**Background**

Laboratories that repair and calibrate gyroscopes and inertial navigation units must turn each unit at exactly known rates while it is hot or cold. They need a three-axis motion rate table with a temperature chamber. It is made to order, about twelve a year, by a shop with plain machines.

**Goals**

- Carry a 20 kg unit, up to 300 × 300 mm in plan and 250 mm high, its centre up to 150 mm above the table, balanced about the tilt axis.
- Turn it endlessly about three axes that cross in one point. Outer, middle and inner axes reach 200, 300 and 400 deg/s, at 100, 200 and 300 deg/s². Full rates are needed one axis at a time; all three run together at 100 deg/s.
- Hold position within 5 arcseconds and squareness within 10.
- Keep the unit anywhere from −55 to +80 °C, changing at 3 K a minute, in any attitude.
- Bring 37 user lines of 2 A to the turning unit.
- Stop every axis within 3 s of a stop command. The chamber opens only at standstill, and the two large axes then stay put if someone leans on any part with 200 N.

**Constraints**

- The machine fits under a beam 2,450 mm above the floor and weighs at most 1,600 kg.
- The site's gantry brings two coolant lines and dry air to a point above the machine's centre. The machine carries the gantry's two feet, 2,096 mm apart and 1,034 mm above the floor. Each foot is 100 × 240 mm, with four M10 bolts on 60 × 190 mm, and brings 1,000 N down and 200 N in any horizontal direction.
- The floor is a T-slotted iron plate for M12 studs.
- Supply is 400 V three-phase. The control cabinet stands beside the machine.
- Use is indoors, inside a locked fence.

# The design

**What has to be cold**

The chamber decides the layout, so I start there. One way is a still cold room round the whole machine. With an inner drive that reaches 640 mm below the crossing of the axes, that room would be more than 1.3 m across, with bearings and motors at −55 °C. The other way is a small chamber that tilts with the unit. Its cavity is about 500 × 430 × 660 mm, and of the three axes only the table and the top of one shaft are cold. I take the second and accept its mass on the tilt axis.

The stack is then a pedestal, a U-shaped yoke on a vertical axis, a middle frame between the yoke's arms, and the table's shaft rising through the chamber floor. A closed ring instead of the U would keep the frame and the chamber from being lowered in from above. The highest tilting corner is the fan housing's, √(655² + 150²) = 672 mm from the axis. The yoke's beam lies 708 mm below the axis, which leaves 36 mm.

**Torque without gears**

Five arcseconds rules out ordinary gearing: one arcminute of backlash is twelve times the allowance. All three axes get torque motors directly on their shafts.

- Outer: about 950 kg at a radius of gyration near 0.5 m is 235 kg m². At 100 deg/s² that takes 235 × 1.75 = 410 N m. The motor gives 500 peak and 300 rated, and the run-up lasts 2 s.
- Middle: an estimated 50 kg m² × 3.49 = 175 N m, against 400 peak and 185 rated.
- Inner: table and payload are about 0.5 kg m², so 2.6 N m plus seal drag, against 25 peak and 9 rated.

The hard case is a different one. With the outer axis at 200 deg/s and the chamber tilted 45°, centrifugal forces try to swing the chamber round. With some 30 kg m² between its inertias, that is ½ × 30 × 3.49² = 183 N m, held continuously. Shut in its housing, I expect the tilt motor to give only about 135 N m for good.

**Holding arcseconds**

Each axis has a 26-bit encoder ring on its own shaft. On the outer ring, 255 mm across, 3.1 µm off centre already reads as 5 arcseconds, so two heads sit opposite each other and their mean cancels it.

The outer spindle is 42CrMo4 in a back-to-back pair of 200 mm bore angular-contact bearings. At 33 rev/min their life doesn't set the size; the 90 mm bore for an 86 mm slip ring does, with a 164 mm circle of screws round it. The tilt axis has a locating pair of 110 mm bore on the left and one floating bearing on the right, because a 1 m aluminium frame grows about 0.24 mm more than the iron yoke over 20 K. Ten arcseconds over the 1,218 mm between the arms is 0.06 mm, so ground shims under the housings set the axis level and dowels then fix it. The inner cartridge has no shim: across its 207 mm bolt circle the frame's seat must be true to 0.01 mm.

**Castings, tube and sheet**

At twelve a year, sand casting suits the large bodies. Pedestal, bearing housing, yoke and trunnion housings are iron. The bearing housing is machined all over; the others have 1° of draft and milled seats. A welded yoke would need its ribs fitted before the box is closed, and stress relief before milling; a core forms ribs and cable ways in one. Each arm carries about 2.7 kN at 527 mm from the spindle's bolts, or 1.4 kN m. Even if only the beam's two side walls took it, each 20 × 204 mm, the stress would be 5 MPa, so the walls are there for stiffness. The middle frame is hollow A356 with walls from 14 mm, because two motors must accelerate it.

The gantry's feet stand on two welded outriggers of 60 × 60 × 5 mm tube. With the side force pushing outward, the beam's root sees 859 N m, or 48 MPa, without counting the strut below it. Chamber shells, door and most covers are laser-cut and folded steel. Shafts, hubs and spacers are turned.

**The cold shaft and the walls**

The gap between steel skin and stainless liner, poured full of foam, is at least 93 mm, but only about 59 mm in the rear cover. Below the table, eight zirconia sleeves carry the shaft's load across a heat break. They pass about 0.14 W/K, or 11 W at 75 K, and the long screws through them add some 4 W. A 40 W heater keeps the steel below them warm, so room air doesn't freeze onto it.

Payload, table and inner metal hold about 40 kJ/K. At 0.05 K/s that is 2 kW, so heater and cooling coil are 3 kW each.

**Lines across turning joints**

Slip rings carry power, signals and the user lines through all three axes; the user lines end in a socket under the table. Coolant can't share the spindle, which the slip ring fills. It comes down from the gantry through a rotary union on a light steel arch over the yoke, then through a second union on the left of the tilt axis. Dry air purges that side. Conduits lie in the walls before foaming, so every line in the walls but the window's lead can be replaced.

**Balance, locks and stopping**

Two 12 kg bars behind the frame move in 25 mm steps, 0.3 kg m each. Eight steps up and four down cover a 20 kg unit with its centre from the table's face to 150 mm above it.

For loading, a 12 mm pin locks the outer axis and an M20 screw the tilt. For the pin, the worst place to lean is the latch of the open door, 1.12 m out. With the pin at 133 mm radius that is 1.7 kN, which bends it to 193 MPa. For the screw it is the open door's top corner, 1.07 m from the tilt axis: with the door's weight that is about 1.6 kN, or 93 MPa. Switches keep a locked axis from being driven, and the door's lock frees only at standstill with both locks home. If it checked the tilt screw alone, dropping the outer pin would be left to the user. So a switch in the edge of the cover over the spindle's bearings looks into the pin's socket. It stands still with the pedestal and needs no way through a slip ring.

There are no friction brakes. The drives stop the machine: 235 kg m² × 3.49 / 500 = 1.6 s.

**Assembly and service**

The spindle unit, motor and encoder go into the pedestal, which stands on wedges and is strapped to the floor plate. Outriggers and yoke follow. The middle frame arrives with its trunnions and inner cartridge built on the bench. Then come the tilt motor, the chamber, lowered over the shaft, the tilt encoder, table, covers, door, weights and arch. The outer slip ring lifts out through a hatch in the yoke, and two windows in the pedestal reach the read heads.

**Check against the brief**

The model that follows doesn't yet have the larger tilt motor named here, which holds up its release.

- Payload: mass met: with the table on edge, 196 N at 176 mm puts 0.4 kN on one of its M6 screws, and even A2-50 holds 4 kN; the full plan size is to be tested. A sharp 300 mm square sweeps 212.1 mm and the rear cover's liner is at 213.5. Centring and the flatness of a foamed sheet must share that 1.4 mm, so such a unit's first turn is made by hand. At 80 °C an aluminium one reaches 0.3 mm further, so the gap must be measured hot too, and the rear cover set further back if it closes. Height is met, with over 300 mm free. Balance is met: 2.2 kg m under the axis against the bars' 2.4, and 0.8 over it against 1.2.
- Rates and accelerations: met on calculated torque, except that the outer axis's full rate is missed for long runs with the chamber near 45°. The outer axis at 200 deg/s with 45° of tilt lasts about a quarter of an hour before the tilt motor's thermistor stops it. The cure is a larger tilt motor: shut in likewise, it needs at least 183 × 185 / 135 = 251 N m rated. The 30 kg m² and the 135 N m behind that are estimates, and both must be checked before the motor is chosen. It will be heavier and longer, so its clearance to the gantry's feet must be worked out again. All three at 100 deg/s puts up to 30 × 1.75² = 92 N m on the outer axis and half of that on the tilt: met. The axes cross in one point as drawn, and slip rings and unions let them turn endlessly.
- Position and squareness: to be tested; the unshimmed inner seat is the risk.
- Temperature range and 3 K a minute: to be tested with the site's chiller.
- User lines: met in the cables, to be tested in the slip rings, which must be proven with all 37 lines at 2 A. In one bundle, 0.14 mm² wires would then give off 30 W/m and run 106 K above an 80 °C table. The wires are therefore 0.34 mm²: 37 × 2² × 0.07 Ω/m = 10.4 W/m. At 10 W/m²K, a 9 mm cable sheds that at 37 K, so the wires reach about 117 °C, and their ETFE insulation stands 150 °C. At 1.1 mm each they lie seven across, 7.7 mm, so the sheathed cable keeps to 9 mm and passes the 11 mm hole to the table's socket.
- Stop in 3 s: met under drive power, at 1.6 s for the outer axis, 50 × 5.24 / 400 = 0.7 s for the middle and 0.1 s for the inner. If the mains fails, resistors across the motors brake more slowly, so the fence stays locked until all axes stand. That stop isn't shown to keep to 3 s: its time must be worked out, and if it is longer, the drives need a buffered supply.
- Door at standstill only: met, a spring holds its lock and the solenoid is fed only at standstill. 200 N lean: met with both locks in, at 193 MPa where 42CrMo4, quenched and tempered, yields at 900, and 93 where C45 yields at 305, and the door's lock doesn't free until switches see both home.
- Height: met, 2,213 mm. Mass: met, 1,400 kg of 1,600, before the larger tilt motor.
- Gantry feet: met in position, and in strength: with the side force aslant the root sees about 51 MPa, and S235 yields at 235. Its lines: met, the union on the arch has two coolant passages and one for air.
- Supply: met for all three motors, which run from 400 V drives. The heater takes 230 V: the buyer must say whether there is a neutral; without one, the cabinet needs a transformer.
- Floor: met. The machine's weight on wedges at 320 mm radius resists 13.7 kN × 0.15 × 0.32 = 660 N m by friction, against 500 N m from the motor. The gantry's feet, pushing opposite ways, can add 2 × 200 N × 1.05 m = 420 N m, and the two straps must then hold the other 260 N m. That takes 260 / (0.15 × 0.32) = 5.4 kN on the flange, or about 6 kN in each M12 stud: 71 MPa, where even class 4.6 yields at 240.

One more risk is shrinkage in the middle frame's beam floor and inner walls. The first casting is X-rayed.

design.py (build123d, millimetres) builds the pieces and their assembly, and ends with product, the parts list, where each made piece names the folder of its shop programs. Its other words: bodies: what moves as one, the first standing still; joins: how the copies of a body hold; joints: a tree, each at 0 in the pose drawn; followers: pushed along until they touch; cables: drawn only; order: each copy with the way it comes from, and how far; show: about six seconds of the product at work; stands: false if it is held, hung or bolted down; mounted: what a wall, door or bench holds; yearly: how many are made in a year; spec: the ratings, loads, sizes and flows of such a product; drives: what moves each axis; tools: tool points with their payload. Part 1 of 6:

FILE: design.py
"""Three-axis rate table with a tilting temperature chamber: pedestal, yoke, middle frame and inner table, all direct drives."""
import math
from collections import defaultdict
from contextlib import contextmanager
from typing import NamedTuple

from build123d import *


AXIS_Z = 1400  # crossing of the three axes above the floor
BASE_TURN = 9  # pedestal against the yoke
TILT = 45  # chamber against the upright
DRAFT = 1
SLIP = 0.06  # a spigot under its bore
SEAT_SLIP = 0.2  # a spigot in a milled casting, where it is clocked in and dowelled or clamped
TIGHT = 0.012  # a journal over its bearing's bore, k5
NIP = 0.5  # under a bearing cap, so that it bears on the outer rings alone
PITCH = {3: 0.5, 4: 0.7, 5: 0.8, 6: 1, 8: 1.25, 10: 1.5, 12: 1.75, 16: 2, 20: 2.5, 25: 1.5}
CORE = {3: 2.5, 4: 3.3, 5: 4.2, 6: 5, 8: 6.8, 10: 8.5, 12: 10.2, 16: 14, 20: 17.5, 25: 23.5}
CLEAR = {3: 3.4, 4: 4.5, 5: 5.5, 6: 6.6, 8: 9, 10: 11, 12: 13.5, 16: 17.5}
COUNTERBORE = {3: 6.5, 4: 8, 5: 10, 6: 11, 8: 15, 10: 18, 12: 20}
CAP_HEAD = {3: (5.5, 2.5), 4: (7, 3), 5: (8.5, 4), 6: (10, 5), 8: (13, 6), 10: (16, 8), 12: (18, 10)}  # ISO 4762: head, key
BUTTON_HEAD = {3: (5.7, 1.65, 2), 4: (7.6, 2.2, 2.5), 5: (9.5, 2.75, 3), 6: (10.5, 3.3, 4)}  # ISO 7380: head, height, key
DOWEL_D, DOWEL_L = 10, 24  # ISO 2338 m6 in H7, shut in at both ends
SMALL_DOWEL = 6  # clocks the pieces of the inner axis to one another
SENSOR, SENSOR_GAP, SENSOR_NUT = (5, 0.5, 25), 0.6, (7, 2.5)  # inductive switches of the stow locks: thread, pitch, length; flats and height of their lock nuts
CLINCH = {3: (4.2, 0.9, 6.3, 1.5), 4: (5.4, 0.9, 7.9, 2), 5: (6.4, 0.9, 8.7, 2)}  # self-clinching nuts: shank and body, across and high
LUG_L, LUG_T, LUG_TUBE = 14, 1.6, 4.2  # ring terminal M4 for 2.5 mm2
X, Y, Z = Vector(1, 0, 0), Vector(0, 1, 0), Vector(0, 0, 1)
UP, DOWN = (Align.CENTER, Align.CENTER, Align.MIN), (Align.CENTER, Align.CENTER, Align.MAX)


def sin(a):
    return math.sin(math.radians(a))


def cos(a):
    return math.cos(math.radians(a))


def tan(a):
    return math.tan(math.radians(a))


class Holes(NamedTuple):
    """A pattern of like holes: their mouths, the way in, the drilled size and depth, and what follows the drill."""
    at: list
    way: Vector
    d: float
    depth: float
    through: bool = True
    tap: float = 0
    thread: float = 0
    bore: tuple = ()  # counterbore: diameter, depth
    sink: float = 0
    ream: bool = False
    pitch: float = 0  # of a fine thread


def clear(at, way, m, depth, bore=0):
    return Holes(at, way, CLEAR[m], depth, bore=(COUNTERBORE[m], bore) if bore else ())


def tapped(at, way, m, thread, through=False):
    return Holes(at, way, CORE[m], thread if through else thread + math.ceil(3 * PITCH[m]), through, m, thread)


def doweled(at, way, depth, d=DOWEL_D, through=False):
    return Holes(at, way, d, depth, through, ream=True)


def sensor_tap(at, way, wall):
    m, pitch, _ = SENSOR
    return Holes([at], way, m - pitch, wall, True, m, wall, pitch=pitch)


def earth_hole(face, t):
    """For a clinch stud M4 that stands up from the face; the wire leaves along the face's x."""
    return Holes([tuple(face.origin)], -face.z_dir, 4, t)


def ring(n, pcd, z, first=0):
    return [(pcd / 2 * cos(first + 360 * k / n), pcd / 2 * sin(first + 360 * k / n), z) for k in range(n)]


def grid(xs, ys, zs):
    return [(x, y, z) for x in xs for y in ys for z in zs]


def both(v):
    return (-v, v)


def level(points, z):
    return [(x, y, z) for x, y, _ in points]


def facing(point, normal):
    return Location(Plane(origin=point, z_dir=normal))


class Bearings(NamedTuple):
    """A back-to-back pair of angular-contact bearings with its spacers and KM lock nut; stations run along the shaft from the face that carries the load."""
    bore: float
    od: float
    width: float
    seat: float
    spacer: float
    nut_d: float
    nut_width: float
    nut_pitch: float
    end: float  # the shaft's end

    @property
    def back(self):
        return self.seat + 2 * self.width + self.spacer

    @property
    def section(self):
        return (self.od - self.bore) / 2

    def journal(self):
        """From the shoulder to the shaft's end: grinding relief, journal, thread relief, thread."""
        d, root, relief = self.bore + TIGHT, self.bore - 1.5 * self.nut_pitch, self.back - 2
        return [(self.bore - 1, self.seat), (self.bore - 1, self.seat + 3), (d, self.seat + 3), (d, relief), (root, relief), (root, relief + 6), (self.bore, relief + 6), (self.bore, self.end, 1.5)]

    def spacers(self):
        """Sections of the inner and the outer spacer, which are ground to one length."""
        return [[(a, 0, 0.5), (b, 0, 0.5), (b, self.spacer, 0.5), (a, self.spacer, 0.5)] for a, b in ((self.bore + 0.2, self.bore + 0.5 * self.section), (self.od - 0.5 * self.section, self.od - 0.2))]


class Passage(NamedTuple):
    """A slip ring or rotary union: a flanged drum that turns with the shaft, and a stub whose torque arm lies loosely round a post."""
    d: float
    back: float
    front: float
    flange_d: float
    pcd: float
    m: int
    stub_d: float
    stub_end: float
    arm_at: float
    arm_r: float
    arm_m: int = 4


PASSAGE_FLANGE, TORQUE_ARM_T = 6, 4
FORK_SLOT, FORK_TINE, FORK_PLAY = {4: 9, 8: 16}, 4, 1.5  # a torque arm ends in a fork, free along and across the axis, so that run-out and cold load neither the unit nor its post
RING_T = 10  # encoder rings
HEAD_SIZE, HEAD_GAP, HEAD_PITCH, HEAD_FOOT_PITCH = (16, 36, 20), 0.8, 26, 14  # read heads, which look at half their height


def head_holes(ring_d, z, pitch=HEAD_PITCH):
    return grid(both(ring_d / 2 + HEAD_GAP + HEAD_SIZE[0] / 2), both(pitch / 2), [z])


# ---------------------------------------------------------------- pedestal (z from the underside of its flange)
WEDGE_SIZE, WEDGE_R, WEDGE_SCREW = (66, 140, 60), 320, (24, 13, 16)  # adjusting screw: height, flats, length
WEDGE_ANGLES = (0, 60, 165, 255)  # from the front
PED_H, PED_FLATS, PED_SIDES, PED_BEVEL, PED_TOP_D = 367, 636, 12, 28, 596
PED_FLANGE_D, PED_FLANGE_T = 795, 33
PED_ROOM_D, PED_DECK, PED_RIB = 584, 330, 18
PED_BOSS_D, PED_BOSS_ID, PED_BOSS_Z, PED_SEAT_Z = 484, 372, 234, 240  # ring that carries the stator
PED_BORE = 330
PED_PAD = 311  # milled side faces, from the axis
PED_PAD_Z = 45
PED_RECESS_D, PED_RECESS = 624, 4
PED_WINDOW, PED_WINDOW_Z = (104, 110), 120
EYE_ANGLES, EYE_Z = (60, 120, 240, 300), 263
EYE_SEAT_R, EYE_SEAT = 312, (38, 3)  # a spot face under each eye's collar: its floor from the axis, its diameter and the depth that clears the cast skin
PED_EDGE = 1  # chamfer on the flange's underside
ANCHORS = Holes(ring(6, 730, 0), Z, 22, PED_FLANGE_T)  # for M20 anchors
PED_TOP_TAPS = tapped(ring(12, 380, PED_H, 15), -Z, 10, 22)
PED_COVER_TAPS = tapped(ring(6, 604, PED_RECESS), Z, 5, 10)
PANEL_SIZE, PANEL_T, SOCKET_PITCH = (140, 144), 4, 36
PANEL_SCREWS = grid(both(61), both(63), [PANEL_T])
PANEL_EARTH = Plane((-SOCKET_PITCH / 2, SOCKET_PITCH / 2, 0), X, -Z)
SOCKETS = {"A": "outer motor", "B": "tilt motor", "C": "inner motor", "D": "chamber power", "E": "outer encoder and stow pin's home switch", "F": "tilt encoder and stop circuit", "G": "inner encoder and probes",
           "H": "user lines", "J": "user lines"}
SOCKET_PLACES, SOCKET_CODE = [(-1, -1), (0, -1), (1, -1), (1, 0), (-1, 0), (0, 0), (-1, 1), (0, 1), (1, 1)], 30  # column and row; each one's second key stands so many degrees further round
PED_PANEL_TAPS = tapped([(x, PED_PAD, PED_WINDOW_Z + y) for x, y, _ in PANEL_SCREWS], -Y, 5, 12)


def facet(angle, z):
    """A point in the middle of one of the pedestal's faces, and that face's normal."""
    r = PED_FLATS / 2 - (z - PED_FLANGE_T) * tan(DRAFT)
    return (r * sin(angle), -r * cos(angle), z), Vector(sin(angle) * cos(DRAFT), -cos(angle) * cos(DRAFT), sin(DRAFT))


PED_EYE_TAPS = [tapped([tuple(out * EYE_SEAT_R + Z * EYE_Z)], -out, 16, 30, True) for out in (Vector(sin(a), -cos(a), 0) for a in EYE_ANGLES)]
SERVICE_ANGLES, SERVICE_Z, SERVICE_T = (150, 210), 112, 3  # windows to the outer axis's read heads and cables
SERVICE_SEATS = [Plane(point, Z.cross(normal), normal) for point, normal in (facet(a, SERVICE_Z) for a in SERVICE_ANGLES)]
SERVICE_BOLTS = clear(level(PANEL_SCREWS, SERVICE_T), -Z, 5, SERVICE_T)
PED_SERVICE_TAPS = [tapped([seat.from_local_coords(p) for p in level(PANEL_SCREWS, 0)], -seat.z_dir, 5, 12) for seat in SERVICE_SEATS]
PLATE_SIZE, PLATE_Z = (82, 46, 1), 314  # rating plate
BOTTOM_COVER_T = 3
CLAMP_ANGLES, STRAP_SIZE, STRAP_R, STUD_R, STUD_L, STEP_R = (-42, 16), (32, 250, 20), 342, 480, 225, 608
STEP_SIZE, STEP_RUN, STEP_RISE = (30, 72, 117), 4, 8

# ---------------------------------------------------------------- outriggers (x from the outer axis, z from the floor)
TUBE, TUBE_WALL, TUBE_R = 60, 5, 5
RIG_PLATE = (130, 290, 15)
RIG_PLATE_Z, RIG_BOLT_Y, RIG_BOLT_ROWS = 255, 48, (-125, -45, 35, 115)
RIG_ROOT = PED_PAD + RIG_PLATE[2]
RIG_POST_X, RIG_BEAM_Z, RIG_TOP = 1048, 349, 1024
BRACE_ANGLE, BRACE_FOOT = 60, 686
STRUT_ANGLE, STRUT_Z, STRUT_L = 14.5, 155, 758
RIG_PAD, RIG_GUSSET = (100, 240, 10), (60, 70, 8)
BEAM_CUT = (RIG_POST_X - RIG_ROOT, 0, -45)  # length on the centre line, mitres at start and end
POST_CUT = (RIG_TOP - RIG_BEAM_Z, 45, 0)
BRACE_CUT = ((RIG_POST_X - TUBE / 2 - BRACE_FOOT) / cos(BRACE_ANGLE), BRACE_ANGLE - 90, BRACE_ANGLE)
STRUT_CUT = (STRUT_L, STRUT_ANGLE, 0)
SCARF_AT = (RIG_BEAM_Z - TUBE / 2 - STRUT_Z) / sin(STRUT_ANGLE)
TUBE_VENT = Holes([(150, -TUBE / 2, 0)], Y, 4, TUBE_WALL)
RIG_PLATE_HOLES = clear(grid(both(RIG_BOLT_Y), RIG_BOLT_ROWS, [RIG_PLATE[2]]), -Z, 10, RIG_PLATE[2])
RIG_PAD_HOLES = clear(grid(both(30), both(95), [RIG_PAD[2]]), -Z, 10, RIG_PAD[2])
PED_RIG_TAPS = [tapped(grid([side * PED_PAD], both(RIG_BOLT_Y), [RIG_PLATE_Z - WEDGE_SIZE[2] + z for z in RIG_BOLT_ROWS]), -side * X, 10, 18) for side in (1, -1)]

# ---------------------------------------------------------------- outer axis (stations run down from the yoke's foot)
YOKE_Z = 488
OUTER = Bearings(200, 280, 38, 44, 24, 250, 29, 3, 178)  # 71940 and KM 40
NECK_D, SPINDLE_BORE, SPINDLE_PILOT, SPINDLE_PCD, SPINDLE_TOP = 230, 90, 130, 164, -6
HOUSING_D, HOUSING_TOP, HOUSING_END, HOUSING_LIP = 424, 38, 156, 262
DECK = YOKE_Z - WEDGE_SIZE[2] - PED_H
HOUSING_SPIGOT = DECK + 40
LABYRINTH_D, LABYRINTH_T, LABYRINTH_BORE, LABYRINTH_EDGE = 350, 12, NECK_D + 2, 3
SPINDLE = [(SPINDLE_BORE, SPINDLE_TOP, 1), (SPINDLE_PILOT - SEAT_SLIP, SPINDLE_TOP, 1), (SPINDLE_PILOT - SEAT_SLIP, 0), (NECK_D, 0, 1), (NECK_D, HOUSING_TOP, 1), (220, HOUSING_TOP, 1), (220, OUTER.seat, 0.5), *OUTER.journal(),
           (SPINDLE_PILOT, OUTER.end, 1), (SPINDLE_PILOT, OUTER.end - 6), (SPINDLE_BORE, OUTER.end - 6, 1)]
SPINDLE_TOP_TAPS = tapped(ring(12, SPINDLE_PCD, 0, 15), Z, 12, 24)
SPINDLE_DOWEL = doweled([(102, 0, 0)], Z, 14)  # the spigot centres the yoke, and this clocks it
SPINDLE_END_TAPS = tapped(ring(8, SPINDLE_PCD, OUTER.end, 22.5), -Z, 10, 20)
HOUSING_BOLTS = clear(level(PED_TOP_TAPS.at, HOUSING_TOP), Z, 10, DECK - HOUSING_TOP, 11)
HOUSING_TAPS = tapped(ring(8, 308, HOUSING_TOP, 22.5), Z, 6, 14)
LABYRINTH_BOLTS = clear(level(HOUSING_TAPS.at, HOUSING_TOP - LABYRINTH_T), Z, 6, LABYRINTH_T - NIP, 6.5)
OUTER_MOTOR = (450, 410, 347, 240, 110, 12, 98)  # frame, frame bore, air gap, rotor bore, length, start and end of the stack
OUTER_STATOR_AT = YOKE_Z - WEDGE_SIZE[2] - PED_SEAT_Z
OUTER_STATOR_BOLTS = clear(ring(8, 430, OUTER_MOTOR[4], 22.5), -Z, 8, OUTER_MOTOR[4])
OUTER_STATOR_TAPS = tapped(ring(2, 430, OUTER_MOTOR[4], 8) + ring(2, 430, OUTER_MOTOR[4], -8), -Z, 6, 14)
PED_STATOR_TAPS = tapped(level(OUTER_STATOR_BOLTS.at, PED_SEAT_Z), Z, 8, 24)
OUTER_ROTOR_AT, OUTER_WEB, OUTER_RING_AT = 200, 198, 308
OUTER_RING = (255, 215, 228, 5)  # outside, bore, bolt circle, screw
OUTER_HUB = [(102, OUTER.end - 5, 1), (SPINDLE_PILOT - SLIP, OUTER.end - 5, 1), (SPINDLE_PILOT - SLIP, OUTER.end), (290, OUTER.end, 1), (290, OUTER_ROTOR_AT, 1), (OUTER_MOTOR[3] - SLIP, OUTER_ROTOR_AT),
             (OUTER_MOTOR[3] - SLIP, OUTER_RING_AT, 1), (OUTER_RING[1] - SLIP, OUTER_RING_AT), (OUTER_RING[1] - SLIP, OUTER_RING_AT + RING_T, 1), (196, OUTER_RING_AT + RING_T, 1), (196, OUTER_WEB), (102, OUTER_WEB, 1)]
OUTER_SLIP = Passage(86, 0, 322, 114, 102, 4, 50, 357, 327, 36)  # hangs in the spindle, and lifts out through the yoke's hatch
OUTER_SLIP_AT = SPINDLE_TOP - PASSAGE_FLANGE
SPINDLE_SLIP_TAPS = tapped(ring(3, OUTER_SLIP.pcd, SPINDLE_TOP, 60), Z, OUTER_SLIP.m, 12)
OUTER_HUB_BOLTS = clear(level(SPINDLE_END_TAPS.at, OUTER_WEB), -Z, 10, OUTER_WEB - OUTER.end)
OUTER_ROTOR_BOLTS = clear(ring(8, 268, OUTER.end), Z, 8, OUTER_ROTOR_AT - OUTER.end)
OUTER_HUB_TAPS = tapped(ring(6, OUTER_RING[2], OUTER_RING_AT), -Z, OUTER_RING[3], 12)
BRIDGE_SIZE, BRIDGE_POST = (450, 90, 6), 25
BRIDGE_AT = OUTER_STATOR_AT + OUTER_MOTOR[4] + BRIDGE_POST
BRIDGE_BOLTS = clear(level(OUTER_STATOR_TAPS.at, BRIDGE_SIZE[2]), -Z, 6, BRIDGE_SIZE[2])
BRIDGE_ARM_TAP = tapped([(OUTER_SLIP.arm_r, 0, 0)], Z, OUTER_SLIP.arm_m, BRIDGE_SIZE[2], True)
BRIDGE_HEAD_BOLTS = clear(head_holes(OUTER_RING[0], BRIDGE_SIZE[2], HEAD_FOOT_PITCH), -Z, 3, BRIDGE_SIZE[2])

# ---------------------------------------------------------------- yoke (z from its foot)
YOKE_OUT, YOKE_IN, YOKE_HALF, YOKE_TOP = 687, 531, 120, 611
YOKE_FOOT, YOKE_RISE, YOKE_OUT_R = 240, 20, 170  # half of the flat foot, slope and radius of the outer sweep
YOKE_BEAM, YOKE_FLAT, YOKE_SLOPE, YOKE_IN_R = 204, 185, 12, 90
YOKE_WALL, YOKE_FLOOR, YOKE_RIB_X, YOKE_RIB, YOKE_RIB_HOLE = 20, 34, 300, 16, 100
ARM_X = (YOKE_OUT + YOKE_IN) / 2
ARM_FLANGE_HALF, ARM_FLANGE_T, ARM_BOLT_Y, ARM_BOLT_PITCH = 147, 20, 133, 54
ARM_HOLE, HATCH_D, FOOT_HOLE = 90, 190, 120
HATCH_RECESS, HATCH_Z, HATCH_T = (290, 214, 12), 197, 3
ARM_BOLT_X = [ARM_X + k * ARM_BOLT_PITCH for k in (-1, 0, 1)]
ARM_DOWELS = [(ARM_X - ARM_BOLT_PITCH / 2, -ARM_BOLT_Y), (ARM_X + ARM_BOLT_PITCH / 2, ARM_BOLT_Y)]
ARM_SHIM = (148, 2 * ARM_FLANGE_HALF - 2, 2)  # ground to suit: the two level the tilt axis and bring both housings into line
ARM_SHIM_HOLES = [clear(grid([x - ARM_X for x in ARM_BOLT_X], both(ARM_BOLT_Y), [0]), Z, 12, ARM_SHIM[2]), Holes([(x - ARM_X, y, 0) for x, y in ARM_DOWELS], Z, DOWEL_D + 2, ARM_SHIM[2]),
                  Holes([(0, 0, 0)], Z, ARM_HOLE, ARM_SHIM[2])]
YOKE_ARM_TAPS = tapped(grid([s * x for x in ARM_BOLT_X for s in (-1, 1)], both(ARM_BOLT_Y), [YOKE_TOP]), -Z, 12, ARM_FLANGE_T + 2, True)
YOKE_ARM_DOWELS = doweled([(s * x, s * y, YOKE_TOP) for x, y in ARM_DOWELS for s in (-1, 1)], -Z, ARM_FLANGE_T + 2, through=True)
YOKE_DRAIN_X = 321  # just outside the ribs, where water from the arms gathers before it can reach the slip ring
YOKE_DRAINS = [Holes([(s * YOKE_DRAIN_X, 0, (YOKE_DRAIN_X - YOKE_FOOT) * tan(YOKE_RISE))], Vector(-s * sin(YOKE_RISE), 0, cos(YOKE_RISE)), 8, YOKE_WALL + 1) for s in (-1, 1)]
YOKE_BOLTS = clear(level(SPINDLE_TOP_TAPS.at, YOKE_FLOOR), -Z, 12, YOKE_FLOOR)
YOKE_DOWEL = doweled(SPINDLE_DOWEL.at, Z, 13)
YOKE_EARTH = Plane((SPINDLE_PCD / 2, 0, YOKE_FLOOR), -X, Z)
YOKE_EARTH_TAP = tapped([tuple(YOKE_EARTH.origin)], -Z, 4, 10)
HATCH_TAPS = tapped(grid(both(128), both(80), [HATCH_Z]), -Z, 5, 15, True)
HATCH_BOLTS = clear(level(HATCH_TAPS.at, HATCH_T), -Z, 5, HATCH_T)
# stow lock and index block at the yoke's foot
LOCK_SIZE, LOCK_X, LOCK_Z, INDEX_X, INDEX_T = (30, 24, 74), 19, -11, -14, 14
LOCK_PIN_D, LOCK_PIN_L, LOCK_PIN_Z, LOCK_TRAVEL, LOCK_KNOB_Z = 12, 66, -11, 12, 39
LOCK_SLOT = (LOCK_TRAVEL + 5, 6)
LOCK_TENON, LOCK_SEAT = (20, 4.5, 47), 10  # on the guide's back, in a slot of the yoke: it takes the pin's side load
LOCK_SEAT_TOP = LOCK_Z + LOCK_TENON[2] + 1
LOCK_SCREW_X, LOCK_SCREW_Z = 7.5, 65
INDEX_TIP, INDEX_SHOULDER, INDEX_STEP = 26, 42, 5
LOCK_BOLTS = clear(grid(both(LOCK_SCREW_X), [-LOCK_SIZE[1]], [LOCK_SCREW_Z]), Y, 4, LOCK_SIZE[1])
INDEX_BOLTS = clear(grid(both(LOCK_SCREW_X), [-INDEX_T], [LOCK_SCREW_Z]), Y, 4, INDEX_T)
LOCK_BORE = Holes([(0, -LOCK_SIZE[1] / 2, 0)], Z, LOCK_PIN_D, 60, False, ream=True)
LOCK_PIN = [(0, 0), (LOCK_PIN_D - 0.06, 0, 1.5), (LOCK_PIN_D - 0.06, LOCK_PIN_L, 0.5), (0, LOCK_PIN_L)]
LOCK_PIN_TAP = tapped([(LOCK_PIN_D / 2, 0, LOCK_KNOB_Z - LOCK_PIN_Z)], -X, 5, LOCK_PIN_D, True)
LOCK_SENSOR_Z, LOCK_WALL = 53, (LOCK_SIZE[1] - LOCK_PIN_D) / 2  # its switch sees the pin when that is right up, and loses it before it can rest on the labyrinth cover
LOCK_SENSOR_TAP = sensor_tap((0, 0, LOCK_SENSOR_Z), -Y, LOCK_WALL + 1)
YOKE_SENSOR_WAY = Holes([(LOCK_X, -YOKE_HALF, LOCK_Z + LOCK_SENSOR_Z)], Y, 9, YOKE_WALL + 2)
YOKE_LOCK_TAPS = tapped(grid([x + d for x in (LOCK_X, INDEX_X) for d in both(LOCK_SCREW_X)], [-YOKE_HALF], [LOCK_Z + LOCK_SCREW_Z]), Y, 4, 13)
LOCK_SOCKET = Holes([(LOCK_X, YOKE_HALF + LOCK_SIZE[1] / 2, HOUSING_TOP - LABYRINTH_T)], Z, LOCK_PIN_D + 0.2, 9, False)
HOME_NOTCH, HOME_Y = (16, 52), 150  # room in the labyrinth cover's edge for the switch that sees the pin only in its socket
HOME_WALL = HOME_Y - LOCK_SOCKET.at[0][1] - LOCK_SOCKET.d / 2
HOME_SENSOR_TAP = sensor_tap((LOCK_X, HOME_Y, HOUSING_TOP - LABYRINTH_T + 5), -Y, HOME_WALL + 1)
PED_SENSOR_WAY = Holes([(LOCK_X, -264, PED_H)], -Z, 7, PED_H - PED_DECK + 1)  # for its lead, outside the stator's ring

# ---------------------------------------------------------------- trunnions (x across, y up, stations outward from the frame's cheek)
CHEEK_X = 500
MIDDLE = Bearings(110, 170, 28, 99, 40, 145, 19, 2, 218)  # 7022 and KM 22; on the right, one floating 6022 in the outer place
TRUNNION_R, TRUNNION_IN, TRUNNION_NECK_END, TRUNNION_OUT = 147, 35, 183, 212
TRUNNION_CHIN, TRUNNION_NECK_Y, TRUNNION_NECK = -140, -155, 121
TRUNNION_FOOT = YOKE_Z + YOKE_TOP + ARM_SHIM[2] - AXIS_Z
TRUNNION_PAD, TRUNNION_PAD_Y, TRUNNION_PAD_END = 84, 160, 106
TRUNNION_WALL, TRUNNION_BOSS_D, TRUNNION_ROOM = 15, 212, (51, 168, 186)
TRUNNION_LIP, TRUNNION_RECESS, SHIM_T = 136, 200, 3
TRUNNION_WINDOWS, TRUNNION_WINDOW_D = [(x, -104) for x in both(96)], 44
TRUNNION_FIXTURE = clear([(*at, TRUNNION_IN) for at in TRUNNION_WINDOWS], Z, 6, TRUNNION_ROOM[0] - TRUNNION_IN)  # take the fixture's screws, and stay open as vents
TRUNNION_WEEPS = Holes([(x, TRUNNION_NECK_Y, TRUNNION_OUT - 8) for x, _ in TRUNNION_WINDOWS], Y, 5, 32)  # up into the windows
TRUNNION_WAY = (150, 84)  # cable way in the foot
STOW_R, STOW_BOSS_D, STOW_TRAVEL = 185, 46, 40
TILT_MOTOR, TILT_PCD = (270, 242, 210, 170, 118, 15, 105), 256
TILT_STATOR_AT, TILT_WEB, TILT_HUB_END = 209, 236, 322
TILT_ROTOR_END = TILT_STATOR_AT + TILT_MOTOR[6]
CLAMP_RING_AT, CLAMP_RING_T = MIDDLE.back + SHIM_T, 9
TRUNNION_BOLTS = clear([(y, TRUNNION_FOOT + ARM_FLANGE_T, x - CHEEK_X) for x in ARM_BOLT_X for y in both(ARM_BOLT_Y)], -Y, 12, ARM_FLANGE_T)
TRUNNION_DOWELS = doweled([(y, TRUNNION_FOOT, x - CHEEK_X) for x, y in ARM_DOWELS], Y, 14)
TRUNNION_RING_TAPS = tapped(ring(6, 185, CLAMP_RING_AT), -Z, 5, 14)
TRUNNION_STATOR_TAPS = tapped(ring(8, TILT_PCD, TILT_STATOR_AT, 22.5), -Z, 6, 15)
ARCH_FOOT, ARCH_FOOT_AT, HOSE_HOLE = (164, 70, 8), 71, 40
TRUNNION_ARCH_TAPS = tapped(grid(both(72), [TRUNNION_PAD_Y], [ARCH_FOOT_AT + d for d in both(20)]), -Y, 8, 16)
TRUNNION_HOSE = Holes([(0, TRUNNION_PAD_Y, ARCH_FOOT_AT + 2)], -Y, HOSE_HOLE, 40)
STOW_TAP = Holes([(0, -STOW_R, TRUNNION_NECK_END)], -Z, CORE[20], TRUNNION_NECK_END - TRUNNION_IN, True, 20, 60)
GUIDE_SIZE, GUIDE_BORE = (44, 56, 22), (21, 15)
GUIDE_BOLTS = clear(grid([0], both(19), [GUIDE_SIZE[2]]), -Z, 5, GUIDE_SIZE[2], 4)
GUIDE_HOLE = Holes([(0, 0, 0)], Z, 12, GUIDE_SIZE[2], bore=GUIDE_BORE)
GUIDE_SENSOR_TAP = sensor_tap((GUIDE_SIZE[0] / 2, 0, 8), -X, GUIDE_SIZE[0] / 2 - 10)  # its switch sees the stow screw only when that is right out
TRUNNION_SENSOR_WAY = Holes([(55, -STOW_R, TRUNNION_NECK_END)], -Z, 7, TRUNNION_NECK_END - TRUNNION_ROOM[1])
TRUNNION_GUIDE_TAPS = tapped([(x, y - STOW_R, TRUNNION_NECK_END) for x, y, _ in GUIDE_BOLTS.at], -Z, 5, 12)
STOW_L, STOW_THREAD, STOW_SLOT = 161, 30, (3, 4)
STOW_SCREW = [(0, 0), (CORE[20] - 0.2, 0, 2), (CORE[20] - 0.2, STOW_L - STOW_THREAD - 6), (16, STOW_L - STOW_THREAD - 6), (16, STOW_L - STOW_THREAD), (20, STOW_L - STOW_THREAD), (20, STOW_L, 1.5), (0, STOW_L)]
STOW_TIP, STOW_TURN = TRUNNION_NECK_END + GUIDE_BORE[1] - STOW_L, 360 * STOW_TRAVEL / PITCH[20]
BUSH_D, BUSH_T, BUSH_PILOT, BUSH_BOSS, BUSH_FLOOR = 74, 8, 24, (32, 14), STOW_TIP - STOW_TRAVEL
BUSH = [(0, -10), (BUSH_PILOT - 0.1, -10, 1), (BUSH_PILOT - 0.1, 0), (BUSH_D, 0, 0.5), (BUSH_D, BUSH_T, 1), (BUSH_BOSS[0], BUSH_T), (*BUSH_BOSS, 1), (CORE[20], BUSH_BOSS[1], 1), (CORE[20], BUSH_FLOOR), (0, BUSH_FLOOR)]
BUSH_SENSOR_TAP = sensor_tap((0, 0, -10), Z, BUSH_FLOOR + 10)  # in the lower bush, a switch sees the stow screw when that is right in
BUSH_BOLTS = clear(ring(4, 52, BUSH_T, 45), -Z, 6, BUSH_T, 3)
STUB_D, STUB_T, STUB_PILOT, STUB_BORE = 230, 31, 120, 60
STUB_SPIGOT, STUB_SPIGOT_L, STUB_PILOT_L = STUB_PILOT - 0.03, 10, 11  # ground with the journal
STUB = [(STUB_BORE, -STUB_SPIGOT_L, 1), (STUB_SPIGOT, -STUB_SPIGOT_L, 1), (STUB_SPIGOT, -3), (STUB_PILOT - 1, -3), (STUB_PILOT - 1, 0), (STUB_D, 0, 1), (STUB_D, STUB_T, 1.5), (128, STUB_T, 1.5), (128, MIDDLE.seat, 0.5), *MIDDLE.journal(),
        (STUB_BORE + 4, MIDDLE.end, 0.5), (STUB_BORE + 4, MIDDLE.end - 6), (STUB_BORE, MIDDLE.end - 6, 0.5)]
STUB_BOLTS = clear(ring(8, 184, STUB_T, 22.5), -Z, 12, STUB_T, 13)
STUB_DOWEL = doweled([(92, 0, 0)], Z, 14)
STUB_TAPS = tapped(ring(6, 84, MIDDLE.end, 30), -Z, 8, 20)
SHIM = (MIDDLE.od - 0.6, 152, SHIM_T)  # ground to suit, so that the clamp ring nips the outer rings
FLOATING_SPACER = [(d, z and MIDDLE.width + MIDDLE.spacer, edge) for d, z, edge in MIDDLE.spacers()[0]]
CLAMP_RING = [(150, 0, 0.5), (TRUNNION_RECESS - 0.3, 0, 1), (TRUNNION_RECESS - 0.3, CLAMP_RING_T, 0.5), (150, CLAMP_RING_T, 0.5)]
CLAMP_RING_BOLTS = clear(level(TRUNNION_RING_TAPS.at, CLAMP_RING_T), -Z, 5, CLAMP_RING_T, 5.5)
HUB_BORE = 44
HUB_PILOT = [(HUB_BORE, MIDDLE.end - 5, 1), (STUB_BORE + 4 - SLIP, MIDDLE.end - 5, 1), (STUB_BORE + 4 - SLIP, MIDDLE.end)]
TILT_HUB = [*HUB_PILOT, (TILT_MOTOR[3] - SLIP, MIDDLE.end, 1), (TILT_MOTOR[3] - SLIP, TILT_ROTOR_END), (202, TILT_ROTOR_END, 0.5), (202, TILT_HUB_END, 1), (100, TILT_HUB_END, 1), (100, TILT_WEB), (HUB_BORE, TILT_WEB, 1)]
TILT_SLIP = Passage(88, 60, 70, 122, 110, 4, 56, 96, 74, 80)
TILT_HUB_BOLTS = clear(level(STUB_TAPS.at, TILT_WEB), -Z, 8, TILT_WEB - MIDDLE.end)
TILT_ROTOR_BOLTS = clear(ring(6, 186, TILT_HUB_END), -Z, 6, TILT_HUB_END - TILT_ROTOR_END)
TILT_HUB_TAPS = tapped(ring(3, TILT_SLIP.pcd, TILT_HUB_END, 60), -Z, TILT_SLIP.m, 14)
TILT_STATOR_BOLTS = clear(level(TRUNNION_STATOR_TAPS.at, TILT_MOTOR[4]), -Z, 6, TILT_MOTOR[4])
TILT_STATOR_TAPS = tapped(ring(4, TILT_PCD, TILT_MOTOR[4]), -Z, 6, 14)
TILT_RING, TILT_RING_AT, ENCODER_HUB_END = (150, 112, 128, 4), 226, 238
ENCODER_HUB = [*HUB_PILOT, (140, MIDDLE.end, 1), (140, TILT_RING_AT, 0.5), (TILT_RING[1] - SLIP, TILT_RING_AT), (TILT_RING[1] - SLIP, ENCODER_HUB_END, 1), (HUB_BORE, ENCODER_HUB_END, 1)]
UNION = Passage(70, 0, 46, 100, 86, 4, 50, 74, 55, 95, 8)
LAGGING, UNION_BREAK_T, UNION_SPIGOT = (HUB_BORE - 1, 26), 12, 4  # the coolant's hoses are lagged, and each union stands on a ring of laminate: 0.15 W/K to the encoder's hub or the arch
UNION_AT = ENCODER_HUB_END + UNION_BREAK_T
UNION_BREAK = [(LAGGING[1], -UNION_SPIGOT, 0.5), (HUB_BORE - 0.1, -UNION_SPIGOT, 0.5), (HUB_BORE - 0.1, 0), (UNION.flange_d, 0, 0.5), (UNION.flange_d, UNION_BREAK_T, 0.5), (72, UNION_BREAK_T, 0.5), (72, 4), (LAGGING[1], 4, 0.5)]
UNION_BREAK_HOLES = clear(ring(3, UNION.pcd, UNION_BREAK_T, 60), -Z, UNION.m, UNION_BREAK_T)
STUB_LAGGING_L = 354  # from that ring to the chamber's grommet
ENCODER_HUB_BOLTS = clear(level(STUB_TAPS.at, ENCODER_HUB_END), -Z, 8, ENCODER_HUB_END - MIDDLE.end, 8.5)
ENCODER_HUB_TAPS = [tapped(ring(6, TILT_RING[2], TILT_RING_AT), -Z, TILT_RING[3], TILT_RING_AT - MIDDLE.end, True), tapped(ring(3, UNION.pcd, ENCODER_HUB_END, 60), -Z, UNION.m, 14)]
TILT_PLATE = (TILT_MOTOR[0] - 0.6, 152, TILT_RING_AT + (RING_T - HEAD_SIZE[2]) // 2 - TILT_STATOR_AT)  # carries the read heads, level with their ring
TILT_PLATE_BOLTS = clear(level(TRUNNION_STATOR_TAPS.at[::2], TILT_PLATE[2]), -Z, 6, TILT_PLATE[2])
TILT_PLATE_TAPS = [tapped(level(points, TILT_PLATE[2]), -Z, m, TILT_PLATE[2], True) for points, m in ((head_holes(TILT_RING[0], 0), 3), ([(0, UNION.arm_r, 0)], UNION.arm_m), (TRUNNION_STATOR_TAPS.at[1::2], 6))]
# covers of the two trunnions, and the bright cap
COVER_R, COVER_FLOOR, COVER_CHAMFER, COVER_T = 141, -153, 22, 2
MOTOR_COVER_L, ENCODER_COVER_L, COVER_END_T = 130, 114, 3
COVER_POST = TRUNNION_OUT + ENCODER_COVER_L - TILT_STATOR_AT - TILT_PLATE[2]
END_PLATE_T, END_PLATE_REBATE, END_SPIGOT, END_BORE = 12, 3, 8, 126
END_PLATE_AT = TRUNNION_OUT + MOTOR_COVER_L
CAP_D, CAP_ID, CAP_L, CAP_END = 226, 210, 74, 5
END_PLATE_GROW, END_SPIGOT_D = (1, -COVER_T - 0.4), CAP_ID - 0.1  # rim and rebate against the cover's outside
CAP = [(CAP_ID, 0, 1), (CAP_D, 0, 0.5), (CAP_D, CAP_L, 4), (0, CAP_L), (0, CAP_L - CAP_END), (CAP_ID, CAP_L - CAP_END)]
CAP_TAPS = [tapped([(CAP_D / 2 * cos(a), CAP_D / 2 * sin(a), END_SPIGOT / 2 + 0.5)], Vector(-cos(a), -sin(a), 0), 4, (CAP_D - CAP_ID) / 2 + 0.5, True) for a in (0, 120, 240)]
END_PLATE_BOLTS = clear(level(TILT_STATOR_TAPS.at, END_PLATE_T), -Z, 6, END_PLATE_T + END_PLATE_REBATE, 6.5)
END_PLATE_TAP = tapped([(0, TILT_SLIP.arm_r, END_PLATE_T + END_SPIGOT)], -Z, 4, 12)
WAY_ANGLES = [round(math.degrees(math.atan2(y, x))) for x, y in TRUNNION_WINDOWS]
WAY_W, WAY_IN, WAY_R = 34, 72, 6  # two stepped ways take the cables round the stator's end and into the cap
WAY_STEPS = ((102, END_PLATE_T + END_SPIGOT), (136, 9))  # how far each step reaches out, and up
COVER_END_BOLTS = clear(level(TILT_PLATE_TAPS[2].at, COVER_END_T), -Z, 6, COVER_END_T)

# ---------------------------------------------------------------- arch: channel, open outward for the coolant hoses
CHANNEL = (50, 120, 6)  # depth, width, wall
ARCH_X, ARCH_KNEE, ARCH_TOP, ARCH_SLOPE = 545, 2022, 2121, 30  # on the back of the web
ARCH_BASE = AXIS_Z + TRUNNION_PAD_Y + ARCH_FOOT[2]
ARCH_HALF = ARCH_X - (ARCH_TOP - ARCH_KNEE) / tan(ARCH_SLOPE)
LEG_CUT = (ARCH_KNEE - ARCH_BASE, 0, (90 - ARCH_SLOPE) / 2)
HAUNCH_CUT = ((ARCH_TOP - ARCH_KNEE) / sin(ARCH_SLOPE), -(90 - ARCH_SLOPE) / 2, ARCH_SLOPE / 2)
CROWN_CUT = (2 * ARCH_HALF, -ARCH_SLOPE / 2, ARCH_SLOPE / 2)
ARCH_HOLE_D = 50
LEG_HOLES = Holes(grid([100, 250, 400], [0], [0]), Z, ARCH_HOLE_D, CHANNEL[2])
CROWN_HOLES = Holes(grid([ARCH_HALF + s * x for x in (165, 310) for s in (-1, 1)], [0], [0]), Z, ARCH_HOLE_D, CHANNEL[2])
CROWN_TAPS = tapped([(ARCH_HALF + x, y, CHANNEL[2]) for x, y, _ in ring(3, UNION.pcd, 0, 60)], -Z, UNION.m, CHANNEL[2], True)
CROWN_PILOT = Holes([(ARCH_HALF, 0, 0)], Z, HUB_BORE, CHANNEL[2])  # centres the heat break under the supply union; the saddle covers it
SUPPLY = UNION._replace(arm_at=66)  # its torque arm passes over the saddle
HOSE_D, HOSE_PITCH, HOSE_OUT, PURGE_D, PURGE_Y = 10, 14, 28, 6, 8.5  # two hoses, one over the other, from the back of the web, and a dry-air tube beside them
HOSE_RAMP = (90, 190)  # between these the hoses come down from the supply union to the web
ARCH_WAY = [*[(-x, 0, ARCH_TOP + HOSE_OUT + UNION_BREAK_T) for x in (UNION.flange_d / 2 + 1, HOSE_RAMP[0])], *[(-x, 0, ARCH_TOP + HOSE_OUT) for x in (HOSE_RAMP[1], ARCH_HALF + HOSE_OUT * tan(ARCH_SLOPE / 2))],
            (-ARCH_X - HOSE_OUT, 0, ARCH_KNEE + HOSE_OUT * tan(45 - ARCH_SLOPE / 2)), (-ARCH_X - HOSE_OUT, 0, ARCH_BASE)]
ARCH_LAGGING = (2 * (HOSE_OUT - CHANNEL[2]), LAGGING[1], 40)  # outside, bore, bend
HOSE_CLAMP, HOSE_CLAMP_Y = (20, 1.5), 31  # width and thickness of its band, and its screw from the hoses
LEG_CLAMP_TAP = tapped([(325, -HOSE_CLAMP_Y, CHANNEL[2])], -Z, 5, CHANNEL[2], True)
CROWN_CLAMP_TAP = tapped([(ARCH_HALF + 237, HOSE_CLAMP_Y, CHANNEL[2])], -Z, 5, CHANNEL[2], True)
HOSE_CLAMP_BOLT = clear([(0, 0, HOSE_CLAMP[1])], -Z, 5, HOSE_CLAMP[1])
SADDLE = (190, 148, 73, 5)  # length, width, height, thickness
ARCH_FOOT_BOLTS = clear([(x, ARCH_FOOT_AT - s, ARCH_FOOT[2]) for x, _, s in TRUNNION_ARCH_TAPS.at], -Z, 8, ARCH_FOOT[2])

# ---------------------------------------------------------------- middle frame (origin at the crossing, z up the chamber, door toward -y)
FRAME_IN, FRAME_HALF, FRAME_TOP_HALF, FRAME_FOOT_HALF, FRAME_TOP, FRAME_KNEE = 383, 198, 163, 170, 270, -30
FRAME_BEAM, FRAME_BOTTOM, FRAME_SEAT, FRAME_SEAT_HALF, FRAME_CORNER = -372, -512, -506, 168, (400, -432)
FRAME_WALL, FRAME_BOSS_D, FRAME_BOSS_T, FRAME_ROOF, FRAME_FLOOR = 14, 226, 24, 22, 20
FRAME_WINDOW, FRAME_TOP_HOLE = 120, 170
RAIL_X, RAIL_W, POST_Y = 200, 44, 150  # seats of the chamber
FLOOR_Z = -358
WEIGHT_Y, WEIGHT_STUD_X, WEIGHT_OUT, WEIGHT_SIZE = 114, 448, 498, (94, 135)
FRONT_WEIGHT_IN, REAR_WEIGHT_IN, WEIGHT_EDGE, WEIGHT_DOWEL_X = 360, 386, 5, -36
WEIGHT_NUT_SEAT = (36, 18)  # each block has a nut of its own, sunk under the trim weight
WEIGHT_HOLES = [Holes([(0, 0, WEIGHT_SIZE[1])], -Z, CLEAR[16], WEIGHT_SIZE[1], bore=WEIGHT_NUT_SEAT), doweled([(WEIGHT_DOWEL_X, 0, 0)], Z, 14)]
WEIGHT_GROOVE, WEIGHT_GROOVE_Z = (80, 16, 1.5), [WEIGHT_SIZE[1] / 2 + k * 52 for k in (-1, 0, 1)]
WASHER_D, WASHER_T, WEIGHT_STUD_L, WEIGHT_STUD_OUT = 88, 4, 230, 63  # the trim weights screw up their studs by 35: 0.28 kg m in all
TRIM = [(0, 0), (68, 0, 1), (68, 54, 1.5), (52, 54), (52, 90, 1.5), (0, 90)]
TRIM_TAP = tapped([(0, 0, 0)], Z, 16, WEIGHT_STUD_OUT + 3)
TRIM_CENTRE = Holes([(0, 0, TRIM[-1][1])], -Z, 6, 8, False)
TRIM_LOCK_TAP = tapped([(0, TRIM[1][0] / 2, 16)], -Y, 8, 28, True)  # a set screw locks the trim weight on its stud
SIDE_WEIGHT_X, SIDE_WEIGHT_FRONT, SIDE_WEIGHT_Z, SIDE_BOLT_X, SIDE_BOLT_Z = (354, 408), -214, (-62, FRAME_TOP), 396, (40, 200)


def cheek_front(z):
    half, end = (FRAME_TOP_HALF, FRAME_TOP) if z > FRAME_KNEE else (FRAME_FOOT_HALF, FRAME_BOTTOM)
    return -FRAME_HALF + (z - FRAME_KNEE) * (FRAME_HALF - half) / (end - FRAME_KNEE)


SIDE_WEIGHT = [(SIDE_WEIGHT_FRONT, SIDE_WEIGHT_Z[0]), *[(cheek_front(z), z) for z in (SIDE_WEIGHT_Z[0], FRAME_KNEE, SIDE_WEIGHT_Z[1])], (SIDE_WEIGHT_FRONT, SIDE_WEIGHT_Z[1])]
SIDE_WEIGHT_W = SIDE_WEIGHT_X[1] - SIDE_WEIGHT_X[0]
SIDE_BOLT_OFF = SIDE_BOLT_X - sum(SIDE_WEIGHT_X) / 2
SIDE_WEIGHT_BOLTS = [Holes(grid([side * SIDE_BOLT_OFF], [SIDE_WEIGHT_FRONT], [z]), Y, CLEAR[8], cheek_front(z) - SIDE_WEIGHT_FRONT + 1, bore=(COUNTERBORE[8], 9)) for side in (1, -1) for z in SIDE_BOLT_Z]
FRAME_SIDE_TAPS = [tapped(grid(both(SIDE_BOLT_X), [cheek_front(z) - 1], [z]), Y, 8, 25) for z in SIDE_BOLT_Z]
CHEEK_LEAN = math.degrees(math.atan2(FRAME_HALF - FRAME_TOP_HALF, FRAME_TOP - FRAME_KNEE))
# The counterweights balance the door from behind the cheeks. They stand as for an empty table; one of them goes up a hole for every 0.3 kg m that a payload hangs under the tilt axis, or down for one over it
COUNTERWEIGHT, COUNTERWEIGHT_X, COUNTERWEIGHT_Z, COUNTERWEIGHT_STEP, COUNTERWEIGHT_HOLES = (290, 55, 100), 412, 35, 25, range(-2, 9)
COUNTERWEIGHT_SEATS = [Plane((x, -cheek_front(COUNTERWEIGHT_Z), COUNTERWEIGHT_Z), (0, -sin(CHEEK_LEAN), cos(CHEEK_LEAN)), (0, cos(CHEEK_LEAN), sin(CHEEK_LEAN))) for x in both(COUNTERWEIGHT_X)]
COUNTERWEIGHT_BOLTS = clear(grid([k * COUNTERWEIGHT_STEP for k in (0, 2, 4)], [0], [COUNTERWEIGHT[2]]), -Z, 10, COUNTERWEIGHT[2], 55)
FRAME_REAR_TAPS = tapped([seat.from_local_coords((k * COUNTERWEIGHT_STEP, 0, 0)) for seat in COUNTERWEIGHT_SEATS for k in COUNTERWEIGHT_HOLES], -COUNTERWEIGHT_SEATS[0].z_dir, 10, FRAME_WALL + 1, True)
FRAME_STUB_TAPS = [tapped([(side * CHEEK_X, side * x, y) for x, y, _ in STUB_BOLTS.at], -side * X, 12, FRAME_BOSS_T, True) for side in (1, -1)]
FRAME_STUB_DOWELS = [doweled([(side * CHEEK_X, side * x, y) for x, y, _ in STUB_DOWEL.at], -side * X, 12) for side in (1, -1)]
FRAME_BUSH_SEATS = Holes(grid([CHEEK_X], [0], both(STOW_R)), -X, BUSH_PILOT, FRAME_WALL)
FRAME_BUSH_TAPS = tapped([(CHEEK_X, x, y + z) for x, y, _ in BUSH_BOLTS.at for z in both(STOW_R)], -X, 6, FRAME_WALL, True)
FRAME_STUD_TAPS = tapped(grid(both(WEIGHT_STUD_X), both(WEIGHT_Y), [FRAME_TOP]), -Z, 16, FRAME_ROOF, True)
FRAME_WEIGHT_DOWELS = doweled(grid(both(WEIGHT_STUD_X + WEIGHT_DOWEL_X), both(WEIGHT_Y), [FRAME_TOP]), -Z, 12)
FRAME_RAIL_TAPS = tapped(grid(both(RAIL_X), both(POST_Y), [FLOOR_Z]), -Z, 10, FLOOR_Z - FRAME_BEAM + FRAME_WALL, True)
FRAME_RAIL_DOWELS = doweled(grid(both(RAIL_X), [-100], [FLOOR_Z]), -Z, 14)  # put the chamber on the inner axis
FRAME_CABLE_WAY = Holes([(0, 135, FRAME_SEAT)], Z, 25, FRAME_FLOOR)
# These take the fixture's long studs, down through the beam, through both cheeks and along the beam, and stay open as vents
FRAME_BEAM_FIXTURE = [clear(grid((-340, -260, 260, 340), both(110), [z]), way, 6, 2 * FRAME_WALL) for z, way in ((FRAME_BEAM, -Z), (FRAME_BOTTOM, Z))]
FRAME_CHEEK_FIXTURE = [clear([(side * FRAME_IN, y, z) for _, y, z in taps.at], side * X, 6, 2 * FRAME_WALL) for side, taps in zip((1, -1), FRAME_STUB_TAPS)]

FRAME_CORNER_FIXTURE = [clear(grid([side * 444], (-120, 0, 120), [-470]), -side * X, 6, 26) for side in (1, -1)]
FRAME_SPOT_FACE = (12, 21)  # in the sloping corners those holes start on a flat: its diameter, and the depth that clears the slope
FRAME_LOCK_WAY = Holes([(150, cheek_front(-420) - 1, -420)], Y, 10, FRAME_WALL + 3)  # for the guard lock's cable

# ---------------------------------------------------------------- inner axis (stations run down from the head of its shaft)
SHAFT_Z = -366
INNER = Bearings(80, 125, 22, 30, 44, 105, 15, 2, 137)  # 7016 and KM 16
SHAFT_D, SHAFT_BORE, SHAFT_PILOT, SHAFT_PCD = 110, 46, 60, 82
INNER_SHAFT = [(SHAFT_BORE, -4, 0.5), (SHAFT_PILOT - SLIP, -4, 0.5), (SHAFT_PILOT - SLIP, 0), (SHAFT_D, 0, 1), (SHAFT_D, 26, 1), (92, 26), (92, INNER.seat, 0.5), *INNER.journal(),
               (54 - SLIP, INNER.end), (54 - SLIP, INNER.end + 3, 0.5), (SHAFT_BORE, INNER.end + 3, 0.5)]
SHAFT_TOP_TAPS = tapped(ring(8, SHAFT_PCD, 0, 22.5), Z, 8, 17)
SHAFT_DOWEL = doweled([(0, -SHAFT_PCD / 2, 0)], Z, 11, SMALL_DOWEL)
SHAFT_END_TAPS = tapped(ring(6, 66, INNER.end, 30), -Z, 5, 13)
INNER_MOTOR = (150, 116, 98, 25, 7.5)  # outside, air gap, rotor bore, stack, end windings
CARTRIDGE_SEAT, CARTRIDGE_PILOT, CARTRIDGE_FLANGE, CARTRIDGE_END, INNER_STATOR_AT = SHAFT_Z - FRAME_SEAT, 180, 14, 190, 148
CARTRIDGE = [(INNER.od, INNER.seat + NIP, 1), (150, INNER.seat + NIP, 1), (150, 110), (CARTRIDGE_PILOT - SEAT_SLIP, 110, 1.5), (CARTRIDGE_PILOT - SEAT_SLIP, CARTRIDGE_SEAT), (230, CARTRIDGE_SEAT, 1), (230, CARTRIDGE_SEAT + CARTRIDGE_FLANGE, 1),
             (CARTRIDGE_PILOT, CARTRIDGE_SEAT + CARTRIDGE_FLANGE), (CARTRIDGE_PILOT, CARTRIDGE_END, 1), (INNER_MOTOR[0] + 0.06, CARTRIDGE_END, 1), (INNER_MOTOR[0] + 0.06, INNER_STATOR_AT), (146, INNER_STATOR_AT), (146, 132), (113, 132, 1), (113, INNER.back, 0.5), (INNER.od, INNER.back)]
CARTRIDGE_BOLTS = clear(ring(6, 207, CARTRIDGE_SEAT + CARTRIDGE_FLANGE), -Z, 8, CARTRIDGE_FLANGE)
CARTRIDGE_TAPS = [tapped(ring(6, 138, INNER.seat + NIP), Z, 5, 12), tapped(ring(4, 165, CARTRIDGE_END, 45), -Z, 5, 12)]
FRAME_CARTRIDGE_TAPS = tapped(level(CARTRIDGE_BOLTS.at, FRAME_SEAT), Z, 8, FRAME_FLOOR, True)
RETAINER_T = 8
RETAINER = [(113, 0, 0.5), (150, 0, 0.5), (150, RETAINER_T, 0.5), (113, RETAINER_T, 0.5)]
RETAINER_BOLTS = clear(level(CARTRIDGE_TAPS[0].at, 0), Z, 5, RETAINER_T)
INNER_RING, INNER_RING_AT, INNER_HUB_END, INNER_ROTOR_AT = (115, 80, 90, 3), 205, 217, 146
INNER_HUB = [(54, INNER.end, 0.5), (106, INNER.end, 1), (106, INNER_ROTOR_AT, 0.5), (INNER_MOTOR[2] - 0.06, INNER_ROTOR_AT), (INNER_MOTOR[2] - 0.06, INNER_RING_AT, 0.5), (INNER_RING[1] - SLIP, INNER_RING_AT),
             (INNER_RING[1] - SLIP, INNER_HUB_END, 0.5), (SHAFT_BORE, INNER_HUB_END, 0.5), (SHAFT_BORE, INNER.end + 4), (54, INNER.end + 4)]
INNER_SLIP = Passage(44, 150, 14, 78, 66, 3, 24, 38, 17, 70)
INNER_HUB_BOLTS = clear(level(SHAFT_END_TAPS.at, INNER_HUB_END), -Z, 5, INNER_HUB_END - INNER.end, 60)
INNER_HUB_TAPS = [tapped(ring(6, INNER_RING[2], INNER_RING_AT), -Z, INNER_RING[3], 9), tapped(ring(3, INNER_SLIP.pcd, INNER_HUB_END, 60), -Z, INNER_SLIP.m, 9)]
INNER_PLATE = (CARTRIDGE_PILOT, 117, INNER_RING_AT + (RING_T - HEAD_SIZE[2]) // 2 - CARTRIDGE_END)  # carries the read heads, level with their ring
INNER_PLATE_BOLTS = clear(level(CARTRIDGE_TAPS[1].at, INNER_PLATE[2]), -Z, 5, INNER_PLATE[2])
INNER_PLATE_TAPS = [tapped(head_holes(INNER_RING[0], INNER_PLATE[2]), -Z, 3, INNER_PLATE[2], True), tapped([(0, INNER_SLIP.arm_r, INNER_PLATE[2])], -Z, 4, INNER_PLATE[2], True)]
INNER_PLATE_WAY = (0, -71.5, 14)  # for the motor's leads
INNER_PLATE_HOLE = Holes([(*INNER_PLATE_WAY[:2], INNER_PLATE[2])], -Z, INNER_PLATE_WAY[2], INNER_PLATE[2])
# The heated drip ring reaches up into the collar, so the room's air meets only warm steel; the cold extension shaft begins above the heat break, between the two lip seals.
DRIP_T, DRIP_H, DRIP_D, BREAK_T, SEAL_SEAT, TABLE_Z = 14, 52, 156, 22, SHAFT_D - 0.1, -110
DRIP_RING = [(SHAFT_PILOT, 0, 0.5), (DRIP_D, 0, 0.5), (DRIP_D, DRIP_T - 5), (DRIP_D - 10, DRIP_T), (SEAL_SEAT - 1, DRIP_T), (SEAL_SEAT - 1, DRIP_T + 3), (SEAL_SEAT, DRIP_T + 3), (SEAL_SEAT, DRIP_H, 1), (SHAFT_PILOT, DRIP_H, 1.5)]
